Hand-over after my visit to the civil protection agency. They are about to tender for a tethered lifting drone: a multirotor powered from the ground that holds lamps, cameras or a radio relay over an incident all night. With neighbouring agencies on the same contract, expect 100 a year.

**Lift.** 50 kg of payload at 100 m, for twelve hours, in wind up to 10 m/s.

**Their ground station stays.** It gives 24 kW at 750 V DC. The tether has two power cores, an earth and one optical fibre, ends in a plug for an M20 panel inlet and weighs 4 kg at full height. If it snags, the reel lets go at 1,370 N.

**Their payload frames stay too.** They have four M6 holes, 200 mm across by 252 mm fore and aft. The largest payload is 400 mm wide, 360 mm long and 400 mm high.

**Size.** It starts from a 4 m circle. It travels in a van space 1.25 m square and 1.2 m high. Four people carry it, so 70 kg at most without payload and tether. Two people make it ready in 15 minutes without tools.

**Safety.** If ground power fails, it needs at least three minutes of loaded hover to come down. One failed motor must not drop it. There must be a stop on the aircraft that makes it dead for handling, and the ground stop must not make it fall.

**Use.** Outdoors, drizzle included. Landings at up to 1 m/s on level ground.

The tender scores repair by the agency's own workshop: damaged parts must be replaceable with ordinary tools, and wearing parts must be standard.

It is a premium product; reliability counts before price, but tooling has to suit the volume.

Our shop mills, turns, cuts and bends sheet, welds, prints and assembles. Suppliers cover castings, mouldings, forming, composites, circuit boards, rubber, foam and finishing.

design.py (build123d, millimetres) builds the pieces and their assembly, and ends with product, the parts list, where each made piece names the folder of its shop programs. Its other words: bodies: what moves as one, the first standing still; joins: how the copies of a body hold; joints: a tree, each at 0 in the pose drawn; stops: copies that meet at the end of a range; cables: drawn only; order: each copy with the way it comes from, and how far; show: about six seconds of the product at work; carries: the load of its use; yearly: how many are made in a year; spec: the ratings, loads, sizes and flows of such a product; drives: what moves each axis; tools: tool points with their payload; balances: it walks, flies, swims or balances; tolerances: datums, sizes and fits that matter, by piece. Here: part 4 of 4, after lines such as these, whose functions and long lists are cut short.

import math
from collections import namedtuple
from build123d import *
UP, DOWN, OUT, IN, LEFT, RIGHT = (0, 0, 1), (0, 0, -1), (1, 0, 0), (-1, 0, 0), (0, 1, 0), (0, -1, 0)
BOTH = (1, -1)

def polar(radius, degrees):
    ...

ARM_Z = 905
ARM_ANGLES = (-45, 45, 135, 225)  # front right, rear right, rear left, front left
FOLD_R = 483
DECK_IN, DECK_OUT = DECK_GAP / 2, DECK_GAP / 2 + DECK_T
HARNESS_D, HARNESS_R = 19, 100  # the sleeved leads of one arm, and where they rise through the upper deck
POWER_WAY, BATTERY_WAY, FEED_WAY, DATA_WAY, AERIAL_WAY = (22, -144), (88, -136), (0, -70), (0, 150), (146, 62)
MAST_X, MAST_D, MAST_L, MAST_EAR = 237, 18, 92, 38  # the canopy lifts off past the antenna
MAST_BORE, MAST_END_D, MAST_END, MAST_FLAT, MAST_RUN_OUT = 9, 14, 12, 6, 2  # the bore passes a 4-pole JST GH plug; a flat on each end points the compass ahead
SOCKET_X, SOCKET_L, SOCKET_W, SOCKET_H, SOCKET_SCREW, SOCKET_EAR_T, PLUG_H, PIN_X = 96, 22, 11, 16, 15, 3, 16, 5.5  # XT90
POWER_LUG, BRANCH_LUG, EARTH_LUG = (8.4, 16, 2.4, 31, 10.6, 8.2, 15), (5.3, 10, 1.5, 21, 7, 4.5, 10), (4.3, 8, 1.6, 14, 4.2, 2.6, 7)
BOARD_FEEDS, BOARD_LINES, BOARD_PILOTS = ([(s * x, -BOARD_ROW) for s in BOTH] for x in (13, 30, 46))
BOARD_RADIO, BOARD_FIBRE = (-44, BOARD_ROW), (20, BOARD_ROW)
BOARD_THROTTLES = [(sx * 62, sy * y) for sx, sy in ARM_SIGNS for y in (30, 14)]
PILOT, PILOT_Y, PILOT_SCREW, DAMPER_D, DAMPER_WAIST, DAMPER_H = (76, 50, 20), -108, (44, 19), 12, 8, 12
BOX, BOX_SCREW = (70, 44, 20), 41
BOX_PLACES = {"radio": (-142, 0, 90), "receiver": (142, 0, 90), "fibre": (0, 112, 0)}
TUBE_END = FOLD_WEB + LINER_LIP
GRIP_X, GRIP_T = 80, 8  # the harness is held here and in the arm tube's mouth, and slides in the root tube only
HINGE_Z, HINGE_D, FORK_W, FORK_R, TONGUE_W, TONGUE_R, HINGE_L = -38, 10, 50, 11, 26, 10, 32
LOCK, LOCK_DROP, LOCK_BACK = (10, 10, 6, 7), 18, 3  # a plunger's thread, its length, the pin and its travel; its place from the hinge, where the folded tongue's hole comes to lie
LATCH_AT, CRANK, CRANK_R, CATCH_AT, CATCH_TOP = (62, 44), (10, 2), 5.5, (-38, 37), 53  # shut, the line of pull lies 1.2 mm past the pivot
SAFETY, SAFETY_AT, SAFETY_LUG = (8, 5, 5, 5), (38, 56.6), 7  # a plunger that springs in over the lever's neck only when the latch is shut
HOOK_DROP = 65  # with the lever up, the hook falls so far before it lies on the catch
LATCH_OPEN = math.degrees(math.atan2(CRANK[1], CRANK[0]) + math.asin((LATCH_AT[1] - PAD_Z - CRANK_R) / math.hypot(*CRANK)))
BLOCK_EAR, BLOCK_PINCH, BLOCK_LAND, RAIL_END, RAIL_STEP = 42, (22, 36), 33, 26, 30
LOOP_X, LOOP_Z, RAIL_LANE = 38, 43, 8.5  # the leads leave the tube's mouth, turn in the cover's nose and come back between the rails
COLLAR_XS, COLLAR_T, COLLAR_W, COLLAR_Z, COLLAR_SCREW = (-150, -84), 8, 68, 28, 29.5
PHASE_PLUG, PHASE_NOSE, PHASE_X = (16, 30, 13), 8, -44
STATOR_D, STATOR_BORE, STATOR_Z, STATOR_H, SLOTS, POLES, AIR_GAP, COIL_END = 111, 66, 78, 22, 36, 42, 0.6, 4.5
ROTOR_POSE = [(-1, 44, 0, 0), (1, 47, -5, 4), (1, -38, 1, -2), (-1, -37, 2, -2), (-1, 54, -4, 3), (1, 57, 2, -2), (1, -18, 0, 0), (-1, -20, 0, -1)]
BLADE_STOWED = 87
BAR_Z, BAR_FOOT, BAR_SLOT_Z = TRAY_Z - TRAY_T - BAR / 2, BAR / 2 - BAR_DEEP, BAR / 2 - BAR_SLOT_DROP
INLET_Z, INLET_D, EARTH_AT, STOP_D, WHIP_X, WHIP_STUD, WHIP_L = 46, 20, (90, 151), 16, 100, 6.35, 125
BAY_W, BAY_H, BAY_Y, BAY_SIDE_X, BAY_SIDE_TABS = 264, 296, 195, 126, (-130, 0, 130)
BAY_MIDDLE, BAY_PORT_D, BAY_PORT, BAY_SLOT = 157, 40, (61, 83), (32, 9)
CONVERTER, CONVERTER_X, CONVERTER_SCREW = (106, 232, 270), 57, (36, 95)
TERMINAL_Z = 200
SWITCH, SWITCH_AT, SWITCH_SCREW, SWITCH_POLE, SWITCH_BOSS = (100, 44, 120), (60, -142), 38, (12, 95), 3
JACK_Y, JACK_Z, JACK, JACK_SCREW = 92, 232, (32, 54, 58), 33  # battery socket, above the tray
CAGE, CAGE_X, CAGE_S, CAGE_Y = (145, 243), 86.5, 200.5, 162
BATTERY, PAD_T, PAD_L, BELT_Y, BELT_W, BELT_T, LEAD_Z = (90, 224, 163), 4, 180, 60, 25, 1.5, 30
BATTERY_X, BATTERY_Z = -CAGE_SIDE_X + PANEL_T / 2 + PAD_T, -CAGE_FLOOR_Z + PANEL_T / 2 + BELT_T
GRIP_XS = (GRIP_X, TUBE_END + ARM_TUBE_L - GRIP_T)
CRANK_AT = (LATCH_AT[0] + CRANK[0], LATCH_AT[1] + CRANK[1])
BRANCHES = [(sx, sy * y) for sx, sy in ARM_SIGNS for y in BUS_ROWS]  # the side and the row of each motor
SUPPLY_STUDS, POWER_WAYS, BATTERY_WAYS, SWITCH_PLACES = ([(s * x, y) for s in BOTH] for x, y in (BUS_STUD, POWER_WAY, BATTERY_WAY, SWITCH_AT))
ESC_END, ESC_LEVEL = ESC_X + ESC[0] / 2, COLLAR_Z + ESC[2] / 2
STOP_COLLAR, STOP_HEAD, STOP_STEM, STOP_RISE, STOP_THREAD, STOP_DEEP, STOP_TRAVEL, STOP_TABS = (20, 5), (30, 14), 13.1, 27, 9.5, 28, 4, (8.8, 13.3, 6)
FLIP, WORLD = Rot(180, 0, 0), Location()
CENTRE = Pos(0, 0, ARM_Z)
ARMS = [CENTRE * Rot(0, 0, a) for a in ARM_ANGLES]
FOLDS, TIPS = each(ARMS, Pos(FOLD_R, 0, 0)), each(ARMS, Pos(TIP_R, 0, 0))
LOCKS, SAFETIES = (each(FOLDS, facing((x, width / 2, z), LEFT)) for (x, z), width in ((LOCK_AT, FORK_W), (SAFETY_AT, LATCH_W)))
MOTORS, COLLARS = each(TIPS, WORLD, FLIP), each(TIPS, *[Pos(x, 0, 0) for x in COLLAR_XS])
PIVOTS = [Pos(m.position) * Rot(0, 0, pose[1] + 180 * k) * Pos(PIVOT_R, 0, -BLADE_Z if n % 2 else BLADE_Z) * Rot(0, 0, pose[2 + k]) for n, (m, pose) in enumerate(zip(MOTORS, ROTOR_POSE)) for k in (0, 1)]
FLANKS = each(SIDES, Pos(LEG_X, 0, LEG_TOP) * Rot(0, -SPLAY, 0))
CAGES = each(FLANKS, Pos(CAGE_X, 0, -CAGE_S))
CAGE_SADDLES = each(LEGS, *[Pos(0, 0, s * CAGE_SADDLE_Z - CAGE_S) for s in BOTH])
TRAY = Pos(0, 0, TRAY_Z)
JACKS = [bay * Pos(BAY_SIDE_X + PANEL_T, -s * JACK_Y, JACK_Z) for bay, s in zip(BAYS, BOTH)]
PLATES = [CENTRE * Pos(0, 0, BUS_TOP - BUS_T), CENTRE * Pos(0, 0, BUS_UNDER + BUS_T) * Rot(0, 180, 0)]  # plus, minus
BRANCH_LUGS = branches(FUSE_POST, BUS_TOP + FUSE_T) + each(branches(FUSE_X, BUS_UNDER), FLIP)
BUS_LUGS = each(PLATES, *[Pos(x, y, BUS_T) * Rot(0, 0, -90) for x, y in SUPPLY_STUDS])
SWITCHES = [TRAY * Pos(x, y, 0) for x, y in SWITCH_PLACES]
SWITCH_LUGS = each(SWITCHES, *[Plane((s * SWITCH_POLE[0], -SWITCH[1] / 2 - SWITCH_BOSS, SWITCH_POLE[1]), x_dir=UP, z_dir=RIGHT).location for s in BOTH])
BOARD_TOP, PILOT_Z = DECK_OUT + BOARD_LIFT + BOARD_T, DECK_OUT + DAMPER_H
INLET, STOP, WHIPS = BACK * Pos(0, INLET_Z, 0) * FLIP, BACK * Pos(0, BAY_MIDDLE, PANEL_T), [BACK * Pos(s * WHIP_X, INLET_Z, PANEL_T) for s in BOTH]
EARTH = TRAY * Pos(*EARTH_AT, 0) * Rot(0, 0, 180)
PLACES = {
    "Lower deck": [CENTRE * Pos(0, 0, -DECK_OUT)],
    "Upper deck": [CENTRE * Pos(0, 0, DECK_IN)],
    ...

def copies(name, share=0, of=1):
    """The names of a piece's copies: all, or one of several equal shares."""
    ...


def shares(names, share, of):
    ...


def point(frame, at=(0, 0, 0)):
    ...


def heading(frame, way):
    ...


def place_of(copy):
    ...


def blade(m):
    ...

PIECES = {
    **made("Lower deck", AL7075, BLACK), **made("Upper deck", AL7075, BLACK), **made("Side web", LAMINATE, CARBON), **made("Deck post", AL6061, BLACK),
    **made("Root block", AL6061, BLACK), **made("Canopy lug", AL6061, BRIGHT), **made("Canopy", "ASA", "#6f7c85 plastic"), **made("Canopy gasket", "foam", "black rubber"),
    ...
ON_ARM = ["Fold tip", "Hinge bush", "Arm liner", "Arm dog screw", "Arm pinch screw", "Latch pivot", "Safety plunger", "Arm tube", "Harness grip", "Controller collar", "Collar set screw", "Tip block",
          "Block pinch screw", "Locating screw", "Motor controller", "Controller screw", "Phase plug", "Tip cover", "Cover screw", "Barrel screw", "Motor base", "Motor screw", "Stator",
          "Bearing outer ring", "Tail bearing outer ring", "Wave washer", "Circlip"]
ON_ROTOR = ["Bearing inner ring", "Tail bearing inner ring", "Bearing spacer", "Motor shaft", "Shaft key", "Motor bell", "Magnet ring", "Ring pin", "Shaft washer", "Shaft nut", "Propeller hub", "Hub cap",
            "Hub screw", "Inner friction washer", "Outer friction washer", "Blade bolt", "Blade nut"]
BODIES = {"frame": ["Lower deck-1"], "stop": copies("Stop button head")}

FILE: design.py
for k in range(4):
    BODIES |= {f"arm {k + 1}": shares(ON_ARM, k, 4), f"latch {k + 1}": shares(["Latch lever", "Crank pin"], k, 4), f"hook {k + 1}": copies("Latch hook", k, 4)}
    BODIES |= {f"safety {k + 1}": copies("Safety knob", k, 4), f"lock {k + 1}": copies("Lock knob", k, 4)}
BODIES |= {f"rotor {n + 1}": shares(ON_ROTOR, n, 8) for n in range(8)} | {f"blade {m + 1}": [blade(m)] for m in range(16)}


def stowed(k):
    """Rotors across arm k, blades folded towards the body, the safety drawn and the latch open: how the arm is folded."""
    pose = {f"safety {k + 1}": SAFETY[3], f"latch {k + 1}": round(LATCH_OPEN - 1)}
    for n in (2 * k, 2 * k + 1):
        sense, azimuth, *swing = ROTOR_POSE[n]
        pose |= {f"rotor {n + 1}": sense * (ARM_ANGLES[k] + 90 - azimuth) % 360, f"blade {2 * n + 1}": BLADE_STOWED - swing[0], f"blade {2 * n + 2}": -BLADE_STOWED - swing[1]}
    return pose


JOINTS = [{"name": "stop", "type": "slide", "on": "frame", "moves": "stop", "at": point(STOP), "axis": heading(STOP, DOWN), "range": [0, STOP_TRAVEL]}]
STOPS = []
for k, fold in enumerate(FOLDS, 1):
    across, unpinned = {"type": "hinge", "axis": heading(fold, LEFT)}, {f"safety {k}": SAFETY[3]}
    JOINTS += [{"name": f"fold {k}", "on": "frame", "moves": f"arm {k}", "at": point(fold, (0, 0, HINGE_Z)), **across, "range": [0, 90], "after": stowed(k - 1), "holds_by": [f"Latch hook-{k}", f"Latch catch-{k}"]},
               {"name": f"lock {k}", "type": "slide", "on": "frame", "moves": f"lock {k}", "at": point(LOCKS[k - 1]), "axis": heading(fold, RIGHT), "range": [0, LOCK[3]], "after": stowed(k - 1) | {f"fold {k}": 90}},
               {"name": f"safety {k}", "type": "slide", "on": f"arm {k}", "moves": f"safety {k}", "at": point(SAFETIES[k - 1]), "axis": heading(fold, LEFT), "range": [0, SAFETY[3]]},
               {"name": f"latch {k}", "on": f"arm {k}", "moves": f"latch {k}", "at": point(fold, (LATCH_AT[0], 0, LATCH_AT[1])), **across, "range": [0, round(LATCH_OPEN, 1)], "after": unpinned,
                "holds_by": [f"Safety knob-{k}", f"Latch lever-{k}"]},
               {"name": f"hook {k}", "on": f"latch {k}", "moves": f"hook {k}", "at": point(fold, (CRANK_AT[0], 0, CRANK_AT[1])), **across, "range": [-HOOK_DROP, 0],
                "after": unpinned | {f"latch {k}": round(LATCH_OPEN - 1)}, "holds_by": "hand"}]
    STOPS += [{"joint": f"fold {k}", "at": at, "between": [f"Fold tip-{k}", f"{other}-{k}"]} for at, other in ((0, "Fold root"), (90, "Fold buffer"))]
    STOPS += [{"joint": f"latch {k}", "at": at, "between": [f"Latch lever-{k}", f"{half}-{k}"]} for at, half in ((0, "Fold root"), (round(LATCH_OPEN, 1), "Fold tip"))]
for n, (motor, (sense, azimuth, *swing)) in enumerate(zip(MOTORS, ROTOR_POSE)):
    JOINTS.append({"name": f"rotor {n + 1}", "type": "hinge", "on": f"arm {n // 2 + 1}", "moves": f"rotor {n + 1}", "at": point(motor, (0, 0, STATOR_Z)), "axis": [0, 0, sense]})
    for m in (2 * n, 2 * n + 1):
        ends = [end - swing[m % 2] for end in (-90, 90)]
        JOINTS.append({"name": f"blade {m + 1}", "type": "hinge", "on": f"rotor {n + 1}", "moves": f"blade {m + 1}", "at": point(PIVOTS[m]), "axis": list(UP), "range": ends, "holds_by": [f"Inner friction washer-{m + 1}", blade(m)]})
        STOPS += [{"joint": f"blade {m + 1}", "at": end, "between": [blade(m), f"Propeller hub-{n + 1}"]} for end in ends]


def joined(name, to, how):
    """Each copy of a piece with the copy of another that carries it."""
    return [[copy, other, how] for k, other in enumerate(copies(to)) for copy in copies(name, k, len(PLACES[to]))]


GROMMETS = {deck: [g for g in copies("Grommet") + copies("Small grommet") if s * (place_of(g).position.Z - ARM_Z) > 0] for deck, s in zip(("Upper deck-1", "Lower deck-1"), BOTH)}
JOINS = (joined("Root block", "Root tube", "glue") + joined("Controller collar", "Arm tube", "glue") + joined("Stator", "Motor base", "glue")
         + joined("Harness grip", "Arm tube", "glue") + joined("Fold buffer", "Fold root", "glue") + joined("Magnet ring", "Motor bell", "press") + joined("Ring pin", "Motor bell", "press")
         + joined("Root dowel", "Root block", "press") + joined("Branch stud", "Bus plate", "press") + joined("Supply stud", "Bus plate", "press")
         + joined("Bearing outer ring", "Motor base", "press") + joined("Bearing inner ring", "Motor shaft", "press") + joined("Tail bearing inner ring", "Motor shaft", "press")
         + joined("Tail bearing outer ring", "Motor base", "press")  # a push fit that slides on its wave washer and is kept by its own balls
         + joined("Hinge bush", "Fold tip", "press") + joined("Latch pivot", "Fold tip", "press") + joined("Crank pin", "Latch lever", "press")
         + joined("Fold root", "Root tube", "clamp") + joined("Fold tip", "Arm tube", "clamp") + joined("Tip block", "Arm tube", "clamp")
         + joined("Leg socket", "Leg", "clamp") + joined("Bar clamp", "Leg", "clamp") + joined("Cage saddle", "Leg", "clamp") + joined("Skid tee", "Leg", "glue") + joined("Skid tee", "Skid", "glue")
         + joined("End sleeve", "Skid", "press") + joined("Middle sleeve", "Skid", "press") + joined("Skid plug", "Skid", "press")
         + joined("Motor plug", "Motor socket", "press") + joined("Phase plug", "Motor controller", "press") + joined("Battery plug", "Battery socket", "press")  # held by their sprung contacts, and pulled out by hand
         + joined("Canopy gasket", "Upper deck", "glue") + joined("Bay strap", "Bay top", "tie") + joined("Battery strap", "Backup battery", "tie")  # the straps close with buckles
         + [[f"Battery pad-{k}", f"Cage side-{k}", "glue"] for k in (1, 2)]
         + [[strap, f"Cage side-{k + 1}", "tie"] for k in (0, 1) for strap in copies("Battery strap", k, 2)]
         + [[strap, holder, "tie"] for k in (0, 1) for strap in copies("Battery strap", k, 2) for holder in copies("Blade holder", k, 2)]
         + [[grommet, deck, "snap"] for deck, grommets in GROMMETS.items() for grommet in grommets] + joined("Harness grommet", "Upper deck", "snap") + joined("Bay grommet", "Bay top", "snap"))


def fit(names, way=UP, travel=100, **more):
    """Steps that bring these copies in from a direction in their own coordinates; copies that come the same way share a step."""
    ways = {}
    for copy in copies(names) if isinstance(names, str) else names:
        ways.setdefault(tuple(heading(place_of(copy), way)), []).append(copy)
    return [{"put": put, "from": list(way), "travel": travel, **more} for way, put in ways.items()]


def group(name, steps, way, travel):
    return [{"group": name, "steps": steps}, {"put": [f"@{name}"], "from": list(way), "travel": travel}]


def motor_steps(n):
    mine = lambda name: copies(name, n, 8)
    up = heading(MOTORS[n], UP)
    bearing = lambda name: [{"put": mine(f"{name} outer ring") + mine(f"{name} inner ring"), "from": up, "travel": 60}]
    bell = group(f"bell {n + 1}", fit(mine("Motor bell")) + fit(mine("Magnet ring"), DOWN, 40) + fit(mine("Ring pin"), DOWN, 10), up, 60)
    stator = (fit(mine("Motor base")) + fit(mine("Wave washer"), UP, 60) + bearing("Tail bearing") + fit(mine("Bearing spacer"), UP, 50) + bearing("Bearing") + fit(mine("Circlip"), UP, 10)
              + fit(mine("Motor shaft"), DOWN, 95) + fit(mine("Stator"), UP, 65))
    return (group(f"motor {n + 1}", stator, up, 30) + fit(mine("Motor screw"), UP, 80) + fit(mine("Shaft key"), UP, 10) + bell
            + fit(mine("Shaft washer"), UP, 20) + fit(mine("Shaft nut"), UP, 20) + [{"put": mine("Phase plug"), "path": [[(PHASE_NOSE + 2) * v for v in heading(MOTORS[n], OUT)], [70 * v for v in heading(MOTORS[n], LEFT)]]}])


def propeller_steps(n):
    mine = lambda name: copies(name, n, 8)
    up = heading(MOTORS[n], UP)
    steps = fit(mine("Propeller hub")) + fit(mine("Inner friction washer"), UP, 20) + [{"put": [blade(2 * n), blade(2 * n + 1)], "from": up, "travel": 60}]
    steps += fit(mine("Outer friction washer"), UP, 20) + fit(mine("Hub cap"), UP, 30) + fit(mine("Blade bolt"), UP, 40) + fit(mine("Blade nut"), UP, 20)
    return group(f"propeller {n + 1}", steps, up, 60) + fit(mine("Hub screw"), UP, 50)


def arm_steps(k):
    mine = lambda name: copies(name, k, 4)
    steps = (fit(mine("Arm tube")) + fit(mine("Controller collar")[:1], OUT, 200) + fit(mine("Controller collar")[1:], OUT, 130) + fit(mine("Collar set screw"), UP, 10)
             + fit(mine("Tip block"), OUT, 90) + fit(mine("Locating screw"), UP, 20) + fit(mine("Block pinch screw"), UP, 60) + fit(mine("Motor controller"), UP, 40) + fit(mine("Controller screw"), UP, 45)
             + fit(mine("Harness grip")[1:], UP, 20) + fit(mine("Harness grip")[:1], DOWN, 80) + group(f"fold tip {k + 1}", fit(mine("Fold tip")) + fit(mine("Arm liner"), UP, 85) + fit(mine("Hinge bush"), UP, 30), heading(ARMS[k], IN), 80)
             + fit(mine("Arm dog screw"), UP, 15) + fit(mine("Arm pinch screw"), UP, 40) + motor_steps(2 * k) + motor_steps(2 * k + 1)
             + fit(mine("Tip cover"), LEFT, 80) + fit(mine("Cover screw"), UP, 25) + fit(mine("Barrel screw"), UP, 50))
    latch = fit(mine("Latch lever")) + [{"put": mine("Latch hook"), "from": list(DOWN), "travel": 30}] + fit(mine("Crank pin"), UP, 25)
    return (group(f"arm {k + 1}", steps, heading(ARMS[k], OUT), 40) + fit(mine("Hinge pin"), UP, 70) + fit(mine("Hinge nut"), UP, 20)
            + group(f"latch {k + 1}", latch, heading(FOLDS[k], (-1, 0, 8)), 40) + fit(mine("Latch pivot"), UP, 25) + fit(mine("Safety plunger") + mine("Safety knob"), UP, 20))


def gear_steps(k):
    mine = lambda name: copies(name, k, 2)
    steps = (fit(mine("Skid")) + fit(mine("Middle sleeve"), LEFT, 550) + fit(mine("Skid tee")[:1], RIGHT, 340) + fit(mine("Skid tee")[1:], LEFT, 340) + fit(mine("Leg"), UP, 50)
             + fit(mine("Tee bolt"), UP, 55) + fit(mine("Tee nut"), UP, 15) + fit(mine("End sleeve"), LEFT, 290) + fit(mine("Skid plug"), UP, 25) + fit(mine("Bar clamp"), UP, 380))
    return group(f"landing gear {k + 1}", steps, heading(FLANKS[k], DOWN), 60)


def root_steps(k):
    mine = lambda name: copies(name, k, 4)
    return group(f"root {k + 1}", fit(mine("Root block")) + fit(mine("Root dowel"), DOWN, 15) + fit(mine("Root tube"), OUT, 100) + fit(mine("Root set screw"), UP, 15), UP, 80)


def fold_root_steps(k):
    mine = lambda name: copies(name, k, 4)
    steps = fit(mine("Fold root")) + fit(mine("Root liner"), UP, 85) + fit(mine("Fold buffer"), UP, 30) + fit(mine("Latch catch"), LEFT, 30) + fit(mine("Catch bolt"), UP, 45) + fit(mine("Catch nut"), UP, 15)
    steps += fit(mine("Lock plunger") + mine("Lock knob"), UP, 20)
    return group(f"fold root {k + 1}", steps, heading(ARMS[k], OUT), 80)


def upper_deck_steps():
    """The bus is built on the bench and hung under the deck; the sockets' leads go down through the deck and are bolted on through the hatch."""
    plate = lambda k: group(f"bus plate {k + 1}", fit(copies("Bus plate", k, 2)) + fit(copies("Branch stud", k, 2) + copies("Supply stud", k, 2), DOWN, 20), heading(PLATES[k], UP), 30)
    bus = (fit("Fuse carrier") + fit("Fuse post", UP, 20) + fit("Post nut", UP, 20) + fit("Bus insulator", DOWN, 20) + plate(0) + plate(1) + fit("Bus pillar", UP, 20) + fit("Bus screw", UP, 30)
           + fit("Motor fuse", UP, 20) + fit("Fuse nut", UP, 20) + fit(copies("Cable lug", 0, 2), UP, 20) + fit("Terminal nut", UP, 20))
    steps = fit("Upper deck") + fit(GROMMETS["Upper deck-1"], UP, 20) + group("bus", bus, DOWN, 30) + fit("Pillar screw", UP, 20)
    return group("upper deck", steps + fit("Motor socket", UP, 20) + fit("Motor socket screw", UP, 25) + fit("Branch lug", UP, 40) + fit("Branch nut", UP, 40), UP, 70)


def bay_steps():
    """The bay slides in with its front open, and is shut when the bus leads are on the switches."""
    steps = fit("Tray") + fit("Earth stud", UP, 15) + fit("Earth lug", UP, 15) + fit("Earth nut", UP, 15) + fit("Converter", UP, 30) + fit("Converter screw", UP, 20)
    steps += fit("Power switch", UP, 30) + fit("Switch screw", UP, 20) + fit(copies("Bay rail", 0, 2), UP, 30) + fit(copies("Rail foot screw", 0, 2), UP, 15)
    for k in range(2):
        side = fit(copies("Bay side", k, 2)) + fit(copies("Battery socket", k, 2), OUT, 20) + fit(copies("Socket flange screw", k, 2), UP, 15)
        steps += group(f"bay side {k + 1}", side, UP, 310)
    steps += group("bay top", fit("Bay top") + fit("Bay grommet", UP, 20) + fit(copies("Bay rail", 1, 2), UP, 30) + fit(copies("Rail foot screw", 1, 2), UP, 15), UP, 40)
    back = fit("Bay back") + fit("Tether inlet", UP, 30) + fit("Inlet nut", UP, 30) + [{"put": ["Stop button-1", "Stop button head-1"], "from": heading(STOP, UP), "travel": 35}]
    front_screws, back_screws = ([screw for screw in copies("Rail face screw") if s * place_of(screw).position.Y < 0] for s in BOTH)
    steps += group("bay back", back + fit("Stop button nut", DOWN, 15) + fit("Stop button contacts", DOWN, 15) + fit("Aerial", UP, 15) + fit("Aerial nut", UP, 15), LEFT, 40) + fit(back_screws, UP, 15)
    return ([{"group": "bay", "steps": steps}, {"put": ["@bay"], "path": [[0, 0, 4], [0, 450, 0]]}] + fit("Tray screw", UP, 20) + fit(copies("Cable lug", 1, 2), UP, 40) + fit("Terminal bolt", UP, 40)
            + fit("Bay end", UP, 20) + fit(front_screws, UP, 15) + [{"put": copies("Bay strap"), "in_place": "threaded"}])


CENTRE_STEPS = (fit("Lower deck") + [{"put": copies("Leg socket"), "from": list(DOWN), "travel": 30}] + fit("Socket screw", UP, 20) + fit("Deck post", UP, 20) + fit(copies("Post screw", 0, 2), UP, 20)
                + fit("Canopy lug", UP, 20) + fit("Lug screw", UP, 20) + fit(GROMMETS["Lower deck-1"], UP, 20) + [step for k in range(4) for step in root_steps(k)] + fit("Side web", LEFT, 80)
                + upper_deck_steps() + fit("Deck bolt", UP, 95) + fit("Deck nut", UP, 15) + fit(copies("Post screw", 1, 2), UP, 20)
                + [step for k in range(4) for step in fold_root_steps(k)] + fit("Root dog screw", UP, 15) + fit("Root pinch screw", UP, 40))
BAR_STEPS = fit("Leg bolt", UP, 55) + fit("Leg nut", UP, 15) + fit("Leg pinch screw", UP, 30) + fit("Cross bar", DOWN, 40) + fit("Clamp bolt", UP, 40) + fit("Clamp nut", UP, 15)
BAR_STEPS += fit("Tether keel", LEFT, 280) + fit("Keel screw", UP, 20) + fit("Tether eye", UP, 20) + fit("Payload screw", UP, 30)
BAR_STEPS += ([{"put": [saddle], "path": [[38 * v for v in heading(at, IN)], [0, math.copysign(120, at.position.Y), 0]]} for saddle, at in zip(copies("Cage saddle"), CAGE_SADDLES)]
              + fit("Cage locating screw", UP, 15) + fit("Cage side", UP, 30) + fit("Cage saddle screw", UP, 20))
CAGE_STEPS = (fit("Battery pad", UP, 20) + fit("Cage floor", OUT, 20) + fit(copies("Cage end")[::2], UP, 20) + fit("Cage post", LEFT, 340) + fit(copies("Cage end")[1::2], DOWN, 20) + fit("Cage screw", UP, 20))
# Each arm's harness is drawn through its root tube and up through the deck as the arm is hinged on; its grommet is then laid round it, and its plugs go in from above
TOP_STEPS = (fit("Harness grommet", UP, 20) + fit("Motor plug", UP, 30) + fit("Board standoff", UP, 20) + fit("Damper", UP, 20) + fit("Avionics board", UP, 20) + fit("Flight controller", UP, 20)
             + fit("Telemetry radio", UP, 30) + fit("Control receiver", UP, 30) + fit("Fibre converter", UP, 30) + fit("Avionics screw", UP, 30) + fit("Canopy gasket", UP, 40)
             + fit("Antenna mast", UP, 140) + fit("Mast nut", UP, 20) + fit("Satellite antenna", UP, 50) + fit("Antenna set screw", UP, 30) + fit("Canopy", UP, 120) + fit("Canopy screw", UP, 20))
BATTERY_STEPS = (fit("Backup battery", OUT, 140) + fit(copies("Blade holder")[::2], UP, 60) + fit(copies("Blade holder")[1::2], UP, 60) + [{"put": copies("Battery strap"), "in_place": "threaded"}]
                 + [{"put": [plug], "path": [[0, 0, -25], [8 * s, 0, 0], [0, -200, 0]]} for plug, s in zip(copies("Battery plug"), BOTH)])
ORDER = (CENTRE_STEPS + gear_steps(0) + gear_steps(1) + BAR_STEPS + bay_steps() + CAGE_STEPS + [step for k in range(4) for step in arm_steps(k)] + TOP_STEPS
         + [step for n in range(8) for step in propeller_steps(n)] + BATTERY_STEPS)


def cable(d, finish, *stations):
    """A cable through (body, frame, place, direction) stations."""
    return {"d": d, "finish": finish, "through": [[body, point(frame, at), heading(frame, way)] for body, frame, at, way in stations]}


def fixed(frame, *stations):
    return [("frame", frame, at, way) for at, way in stations]


RED, DARK, SIGNAL, ORANGE = "red rubber", "black rubber", "grey rubber", "orange rubber"
POWER_D, SUPPLY_D, PHASE_D, TETHER_D, CONTROL_D, SMALL_D = 6.5, 10.5, 4.5, 4.5, 4, 3
LANE, SIGNAL_LANE, PAIR = 3.3, 6.8, 5.5  # how far a lead lies from the middle of its harness, or of its supply pair
COIL_FROM, COIL_R, COIL_PITCH, COIL_QUARTERS, HARNESS_BEND = 156, 13, 108, 11, 40


def harness(k, y=0, z=0):
    """The way of arm k's harness, or of a lead at (y, z) in it: down through its grommet, three turns in the root tube, through both liners, and through its two grips.
    The turns pay out up to 68 mm, and draw back the 50 that the fold takes."""
    body, arm = f"arm {k + 1}", ARMS[k]
    way = fixed(arm, ((HARNESS_R + z, y, HARNESS_BEND), DOWN), ((HARNESS_R + HARNESS_BEND, y, z), OUT))
    for quarter in range(1, COIL_QUARTERS + 1):
        flare = (quarter == 1) - (quarter == COIL_QUARTERS)  # the first and the last quarter lie nearer the axis
        across, up = polar(COIL_R * (0.6 if flare else 1), 90 * quarter - 90)
        way += fixed(arm, ((COIL_FROM + quarter * COIL_PITCH / 4, y + across, z + up), (COIL_PITCH, 5 * flare * across - math.tau * up, 5 * flare * up + math.tau * across)))
    return way + fixed(arm, ((FOLD_R, y, z), OUT)) + [(body, arm, (FOLD_R + x, y, z), OUT) for x in (TUBE_END, *[grip + GRIP_T for grip in GRIP_XS])]


def arch(start, end, rise):
    """The crown of a lead that leaves one point upward and comes down on another."""
    way = Vector(end) - Vector(start)
    return fixed(WORLD, (((start[0] + end[0]) / 2, (start[1] + end[1]) / 2, max(start[2], end[2]) + rise), (way.X, way.Y, 0)))


def arm_cables(n):
    """Motor n: from its fuse and the minus plate to its socket; power pair and throttle pair to its controller; three phases to its stator."""
    body, motor, arm, flip = f"arm {n // 2 + 1}", MOTORS[n], ARMS[n // 2], -1 if n % 2 else 1
    reach, barrel, out = BRANCH_LUG[3], BRANCH_LUG[4] / 2, []

    def down_the_arm(frame, start, y, z, lane, end_y, end_z):
        """The lead lies at (y, z) in the harness, comes back in its lane between the rails, and enters the controller beside or under the phase plug."""
        mouth, (across, rise) = (HARNESS_R + flip * z, flip * y, start[2]), (lane - y, LOOP_Z - z)
        loop = [((LOOP_X, y, z), OUT), ((LOOP_X + math.hypot(across, rise) / 2, y + across / 2, z + rise / 2), (0, across, rise)), ((LOOP_X, lane, LOOP_Z), IN)]
        back = [((10, lane, ESC_LEVEL), IN), ((6 - RAIL_END, lane, ESC_LEVEL), IN), ((ESC_END + PHASE_PLUG[0] - 2, end_y, end_z), IN), ((ESC_END, end_y, end_z), IN)]
        return (fixed(frame, (start, UP)) + arch(point(frame, start), point(arm, mouth), 24) + harness(n // 2, flip * y, flip * z)
                + [(body, motor, at, way) for at, way in loop + back])

    for s, colour, lug in ((-1, RED, BRANCH_LUGS[n]), (1, DARK, BRANCH_LUGS[n + 8])):
        side, row = BRANCHES[n]
        pin, level = side * (SOCKET_X + s * PIN_X), point(lug, (reach, 0, barrel))[2] - ARM_Z
        out.append(cable(POWER_D, colour, *fixed(lug, ((reach, 0, barrel), OUT)), *fixed(CENTRE, ((pin - side * (DECK_OUT - level), row, level), (side, 0, 0)), ((pin, row, DECK_OUT), UP))))
        out.append(cable(POWER_D, colour, *down_the_arm(CENTRE, (pin, row, DECK_OUT + SOCKET_H + PLUG_H), s * LANE, LANE, s * RAIL_LANE, s * (PHASE_PLUG[1] + POWER_D + 1) / 2, ESC_LEVEL)))
    out.append(cable(SMALL_D, SIGNAL, *down_the_arm(CENTRE, (*BOARD_THROTTLES[n], BOARD_TOP), 0, SIGNAL_LANE, 0, 0, (COLLAR_Z + ESC_LEVEL - PHASE_PLUG[2] / 2) / 2)))
    plug = ESC_END + PHASE_PLUG[0]
    return out + [cable(PHASE_D, DARK, *[(body, motor, at, way) for at, way in (((plug, y, ESC_LEVEL), OUT), ((PHASE_X, y, ESC_LEVEL + PHASE_X - plug), UP), ((PHASE_X, y, STATOR_Z - COIL_END), UP))]) for y in (-8, 0, 8)]


def supply_cables(k):
    """One side: tether inlet to the converter, converter and battery to the switch, the switch to the bus, and the switch's two thin leads."""
    side, jack, switch, out = BOTH[k], JACKS[k], SWITCHES[k], []
    (x, y), (way_x, way_y), top, bend = POWER_WAYS[k], BATTERY_WAYS[k], SWITCH[2], 3 * SUPPLY_D + 0.5
    lug_end = (POWER_LUG[3], 0, POWER_LUG[4] / 2)

    def from_battery(d, colour, s):
        """From the pack to its plug, and from the socket over the bay's side to the switch; s is the lane."""
        out.append(cable(d, colour, *fixed(jack, ((JACK[0] / 2, s * 8, -1.5 * JACK[2]), DOWN), ((JACK[0] / 2 + 6 * s * side + 4, 46 * side + 8 * s, -132), (0.2, side, 0)), ((34, 92 * side + 10 * s, -86), (0.15, 0, 1))),
                         *fixed(CAGES[k], ((-CAGE_X, s * 10, LEAD_Z), (1, 0, 0.2)), ((BATTERY_X, s * 10, LEAD_Z), OUT))))
        start, end = (JACK[0] / 2, s * 8, BAY_H - JACK_Z), (way_x - s * 6, way_y + s * side * 6, BAY_H)
        out.append(cable(d, colour, *fixed(jack, ((JACK[0] / 2, s * 8, JACK[2] / 2), UP), (start, UP)), *arch(point(jack, start), point(TRAY, end), 34), *fixed(TRAY, (end, DOWN), ((*end[:2], top), DOWN))))

    for s, colour, bus_lug, switch_lug in ((1, RED, BUS_LUGS[k], SWITCH_LUGS[k + 1]), (-1, DARK, BUS_LUGS[3 - k], SWITCH_LUGS[3 * k])):
        level, drop = point(bus_lug, lug_end)[2] - ARM_Z, y - s * PAIR - 0.5
        out.append(cable(SUPPLY_D, colour, *fixed(bus_lug, (lug_end, OUT)), *fixed(CENTRE, ((x, drop + bend, level), RIGHT), ((x, drop, level - bend), DOWN)),
                         *fixed(TRAY, ((x, drop, BAY_H - 10), DOWN)), *fixed(switch_lug, (lug_end, IN))))
        lane, front = side * (CONVERTER_X + s * PAIR), -CONVERTER[1] / 2
        out.append(cable(SUPPLY_D, colour, *fixed(TRAY, ((lane, front, TERMINAL_Z), RIGHT), ((lane, front - bend, TERMINAL_Z - bend), DOWN), ((lane, front - bend, top), DOWN))))
        from_battery(SUPPLY_D, colour, s)
        out.append(cable(TETHER_D, ORANGE if s > 0 else DARK, *fixed(INLET, ((-4 * side, 3 * s, 14), UP)), *fixed(TRAY, ((28 * side, -front, INLET_Z - 8 * s), RIGHT))))
    from_battery(SMALL_D, SIGNAL, 0)
    inner, (feed_x, feed_y) = x - 9 * side, BOARD_FEEDS[k]
    out.append(cable(CONTROL_D, SIGNAL, *fixed(TRAY, ((inner, y, top), UP)), *fixed(CENTRE, ((inner, y, 0), UP), ((8 * side, y + 24, 24), LEFT), ((3 * side, FEED_WAY[1] - 14, 24), LEFT), ((3 * side, FEED_WAY[1], DECK_OUT + 1), UP),
                     ((3 * side, FEED_WAY[1], BOARD_TOP + 6), UP), (((3 * side + feed_x) / 2, (FEED_WAY[1] + feed_y) / 2, BOARD_TOP + 19.5), (10 * side, 25, 0)), ((feed_x, feed_y, BOARD_TOP + 6), DOWN), ((feed_x, feed_y, BOARD_TOP), DOWN))))
    level = SWITCH[2] - 20 - 6 * k
    out.append(cable(SMALL_D, SIGNAL, *fixed(STOP, ((-side * STOP_TABS[0] / 2, 0, -STOP_DEEP), DOWN)), *fixed(TRAY, ((0, CONVERTER[1] / 2, BAY_MIDDLE - 6 * k), RIGHT), ((0, 0, level), RIGHT), ((0, SWITCH_AT[1] + 10, level), RIGHT)), *fixed(switch, ((-side * SWITCH[0] / 2, 0, level), (side, 0, 0)))))
    return out

def avionics_cables():
    lead = lambda colour, *stations: cable(SMALL_D, colour, *fixed(CENTRE, *stations))
    back, level, box, out = PILOT_Y + PILOT[1] / 2, PILOT_Z + 12, DECK_OUT + 12, []
    for (x, y), port in zip(BOARD_PILOTS + BOARD_LINES, (32, -32, 22, -22)):
        out.append(lead(SIGNAL, ((x, y, BOARD_TOP), UP), (((x + port) / 2, y - 16, level), (port - x, -24, 0)), ((port, back, level), RIGHT)))
    (x, y), radio, end = BOARD_RADIO, BOX_PLACES["receiver"][0], BOX[0] / 2
    out.append(lead(SIGNAL, ((x, y, BOARD_TOP), UP), ((x - 14, y, BOARD_TOP + 14), IN), ((24 - radio, y + 3, box + 6), IN), ((12 - radio, end, box), RIGHT)))
    (x, y), fibre = BOARD_FIBRE, BOX_PLACES["fibre"][1] - BOX[1] / 2
    out.append(lead(SIGNAL, ((x, y, BOARD_TOP), UP), ((x, y + 14, BOARD_TOP + 14), LEFT), ((x, fibre, box), LEFT)))
    out.append(lead(SIGNAL, ((0, fibre, box), RIGHT), ((0, 40, BOARD_TOP + 27), RIGHT), ((0, -50, BOARD_TOP + 27), RIGHT), ((0, back, level + 4), RIGHT)))
    x, y = DATA_WAY
    for s, whip in zip(BOTH, WHIPS[::-1]):
        out.append(lead(SIGNAL, ((s * (radio - 12), -end, box), RIGHT), ((s * 112, -92, box + 2), (-0.8 * s, -1, 0)), ((s * PILOT[0] / 2, PILOT_Y, level), (-s, 0, 0))))
        out.append(cable(SMALL_D, DARK, *fixed(CENTRE, ((s * (radio + 14), end, box), LEFT), ((s * 130, 100, box + 3), (-s, 1, 0)), ((s * 20, y, DECK_OUT + 18), (-s, 0, 0)), ((s * 3.2, y + 1, DECK_OUT + 2), DOWN)),
                         *fixed(TRAY, ((s * 3.2, y + 1, BAY_H - 10), DOWN), ((s * WHIP_X, y + 10, INLET_Z + 27), DOWN)), *fixed(whip, ((0, 0, -8), UP))))
    out.append(cable(SMALL_D, "yellow rubber", *fixed(INLET, ((0, -7, 14), UP)), *fixed(TRAY, ((-10, y, INLET_Z + 40), UP), ((-10, y, BAY_MIDDLE), UP), ((x, y - 3, BAY_H - 10), UP)),
                     *fixed(CENTRE, ((x, y - 3, DECK_OUT), UP), ((x, fibre + BOX[1], box + 1), RIGHT))))
    x, y = AERIAL_WAY
    out.append(lead(DARK, ((MAST_X, 0, MAST_L + MAST_END + 1 - DECK_IN), DOWN), ((MAST_X, 0, -DECK_IN - MAST_END), DOWN), (((MAST_X + x) / 2 + 4, y * 0.6, -68), (x - MAST_X, y, 0)), ((x, y, -DECK_OUT - 4), UP),
                    ((x, y, DECK_OUT + 6), UP), ((x - 6, y - 24, DECK_OUT + 26), (-0.2, -1, 0)), ((132, -50, DECK_OUT + 26), (-0.1, -1, 0)), ((84, PILOT_Y - 6, level), (-1, -0.3, 0)), ((PILOT[0] / 2, PILOT_Y - 8, level), IN)))
    out.append(cable(SMALL_D, "green rubber", *fixed(INLET, ((0, 7, 14), UP)), *fixed(TRAY, ((30, EARTH_AT[1], 20), (1, 0, -0.7))), *fixed(EARTH, ((EARTH_LUG[3], 0, EARTH_LUG[4] / 2), IN))))
    return out


TURNS = 3 * 360
SPREAD = {name: 0 for k in range(4) for name in stowed(k) if name.startswith(("blade", "latch"))}
STOWED = {name: value + (TURNS if name.startswith("rotor") else 0) for k in range(4) for name, value in stowed(k).items()}
SPUN, UNPINNED = ({name: value for name, value in STOWED.items() if name.startswith(kinds)} for kinds in ("rotor", "safety"))


def every(joint, value):
    return {f"{joint} {k}": value for k in range(1, 5)}


product = {
    "name": "Tethered coaxial eight-rotor lifting drone",
    "yearly": 100,
    "pieces": PIECES,
    "bodies": BODIES,
    "joins": JOINS,
    "tolerances": {"together": [["Upper deck", "Root block"], ["Lower deck", "Root block"]]},  # the bushes of one jig place the dowels' holes in both, so they agree though each piece is reamed singly
    "joints": JOINTS,
    "stops": STOPS,
    "drives": [{"joint": f"rotor {n}", "by": [f"Stator-{n}", f"Magnet ring-{n}"], "rated": 10, "peak": 20, "speed": 18000, "brake": False} for n in range(1, 9)],
    "tools": [{"on": "Cross bar-1", "at": [0, 0, BAR_Z + BAR_FOOT], "payload_kg": 50}],
    "balances": True,
    # The ground box, which watches the insulation, and the tether are left out.
    # 48 to 58.8 V: each 14S battery, good for 400 A, through its 300 A plug to the other diode. It rests while the converters give 60 V, is charged with 2 A, and sends its state on a thin lead beside its pair.
    # Stop: each contactor's coil runs through its own contact of the button on the bay's back, which leaves the bus dead. The contactors close only on the arming command, never by plugging in.
    # The ground box's guarded motor stop also leaves the bus dead: it closes the fibre converter's contact, which grounds the stop line and trips both contactors. Without the fibre, the radio's guarded command trips them.
    # The ground box's open stop button cuts only the 750 V, and the aircraft lands on its batteries. A broken tether, stop line or 12 V rail opens nothing.
    # 60 V, 0.5 A, twice: each switch's fused outlet, ahead of its contactor, to its own inlet of the avionics board; the same lead carries the stop line and CAN with volts, amps and the battery's state.
    # Each inlet gives one 5 V 2 A rail to the flight controller, which takes 1.2 A with its receiver and antenna; both feed a fused 12 V 1 A rail for the radio and the fibre converter.
    # Signals: flight controller to the board, upper and lower motors on separate leads, and from it a twisted throttle pair to each controller, which stops its motor when the pulses cease.
    # The receiver and the satellite antenna take 5 V through their data leads; radio and receiver each have a coaxial lead to an aerial; the fibre runs from the inlet to its converter.
    # Plus and minus run side by side, away from the compass; the flight controller takes off the 7 microtesla that remain by the measured current.
    # The six leads of each arm lie in a braided sleeve from the upper deck to the grip in the arm tube's mouth.
    "cables": [c for n in range(8) for c in arm_cables(n)] + [cable(HARNESS_D, "black fabric", *harness(k)) for k in range(4)] + supply_cables(0) + supply_cables(1) + avionics_cables(),
    "order": ORDER,
    "show": [{"move": SPUN, "seconds": 3, "steady": True}, {"move": UNPINNED, "seconds": 0.3}, {"move": STOWED, "seconds": 0.6}, {"move": every("fold", 90), "seconds": 0.9},
             {"move": every("lock", LOCK[3]), "seconds": 0.3}, {"move": every("lock", 0), "seconds": 0.3}, {"move": every("fold", 0), "seconds": 0.9}, {"move": SPREAD, "seconds": 0.6},
             {"move": every("safety", 0), "seconds": 0.3}],
    "carries": [{"on": copies("Cross bar"), "newtons": 500}],
    "spec": {"grams": 51000,
             "volts": 60, "watts": 24000,  # from the tether
             "loads": [{"on": "Tip block-1", "newtons": 500, "way": list(UP)},  # full thrust of one pair
                       {"on": "Tether eye-1", "newtons": 1370, "way": list(DOWN)}]},  # a snagged tether, at the eye's rating
}
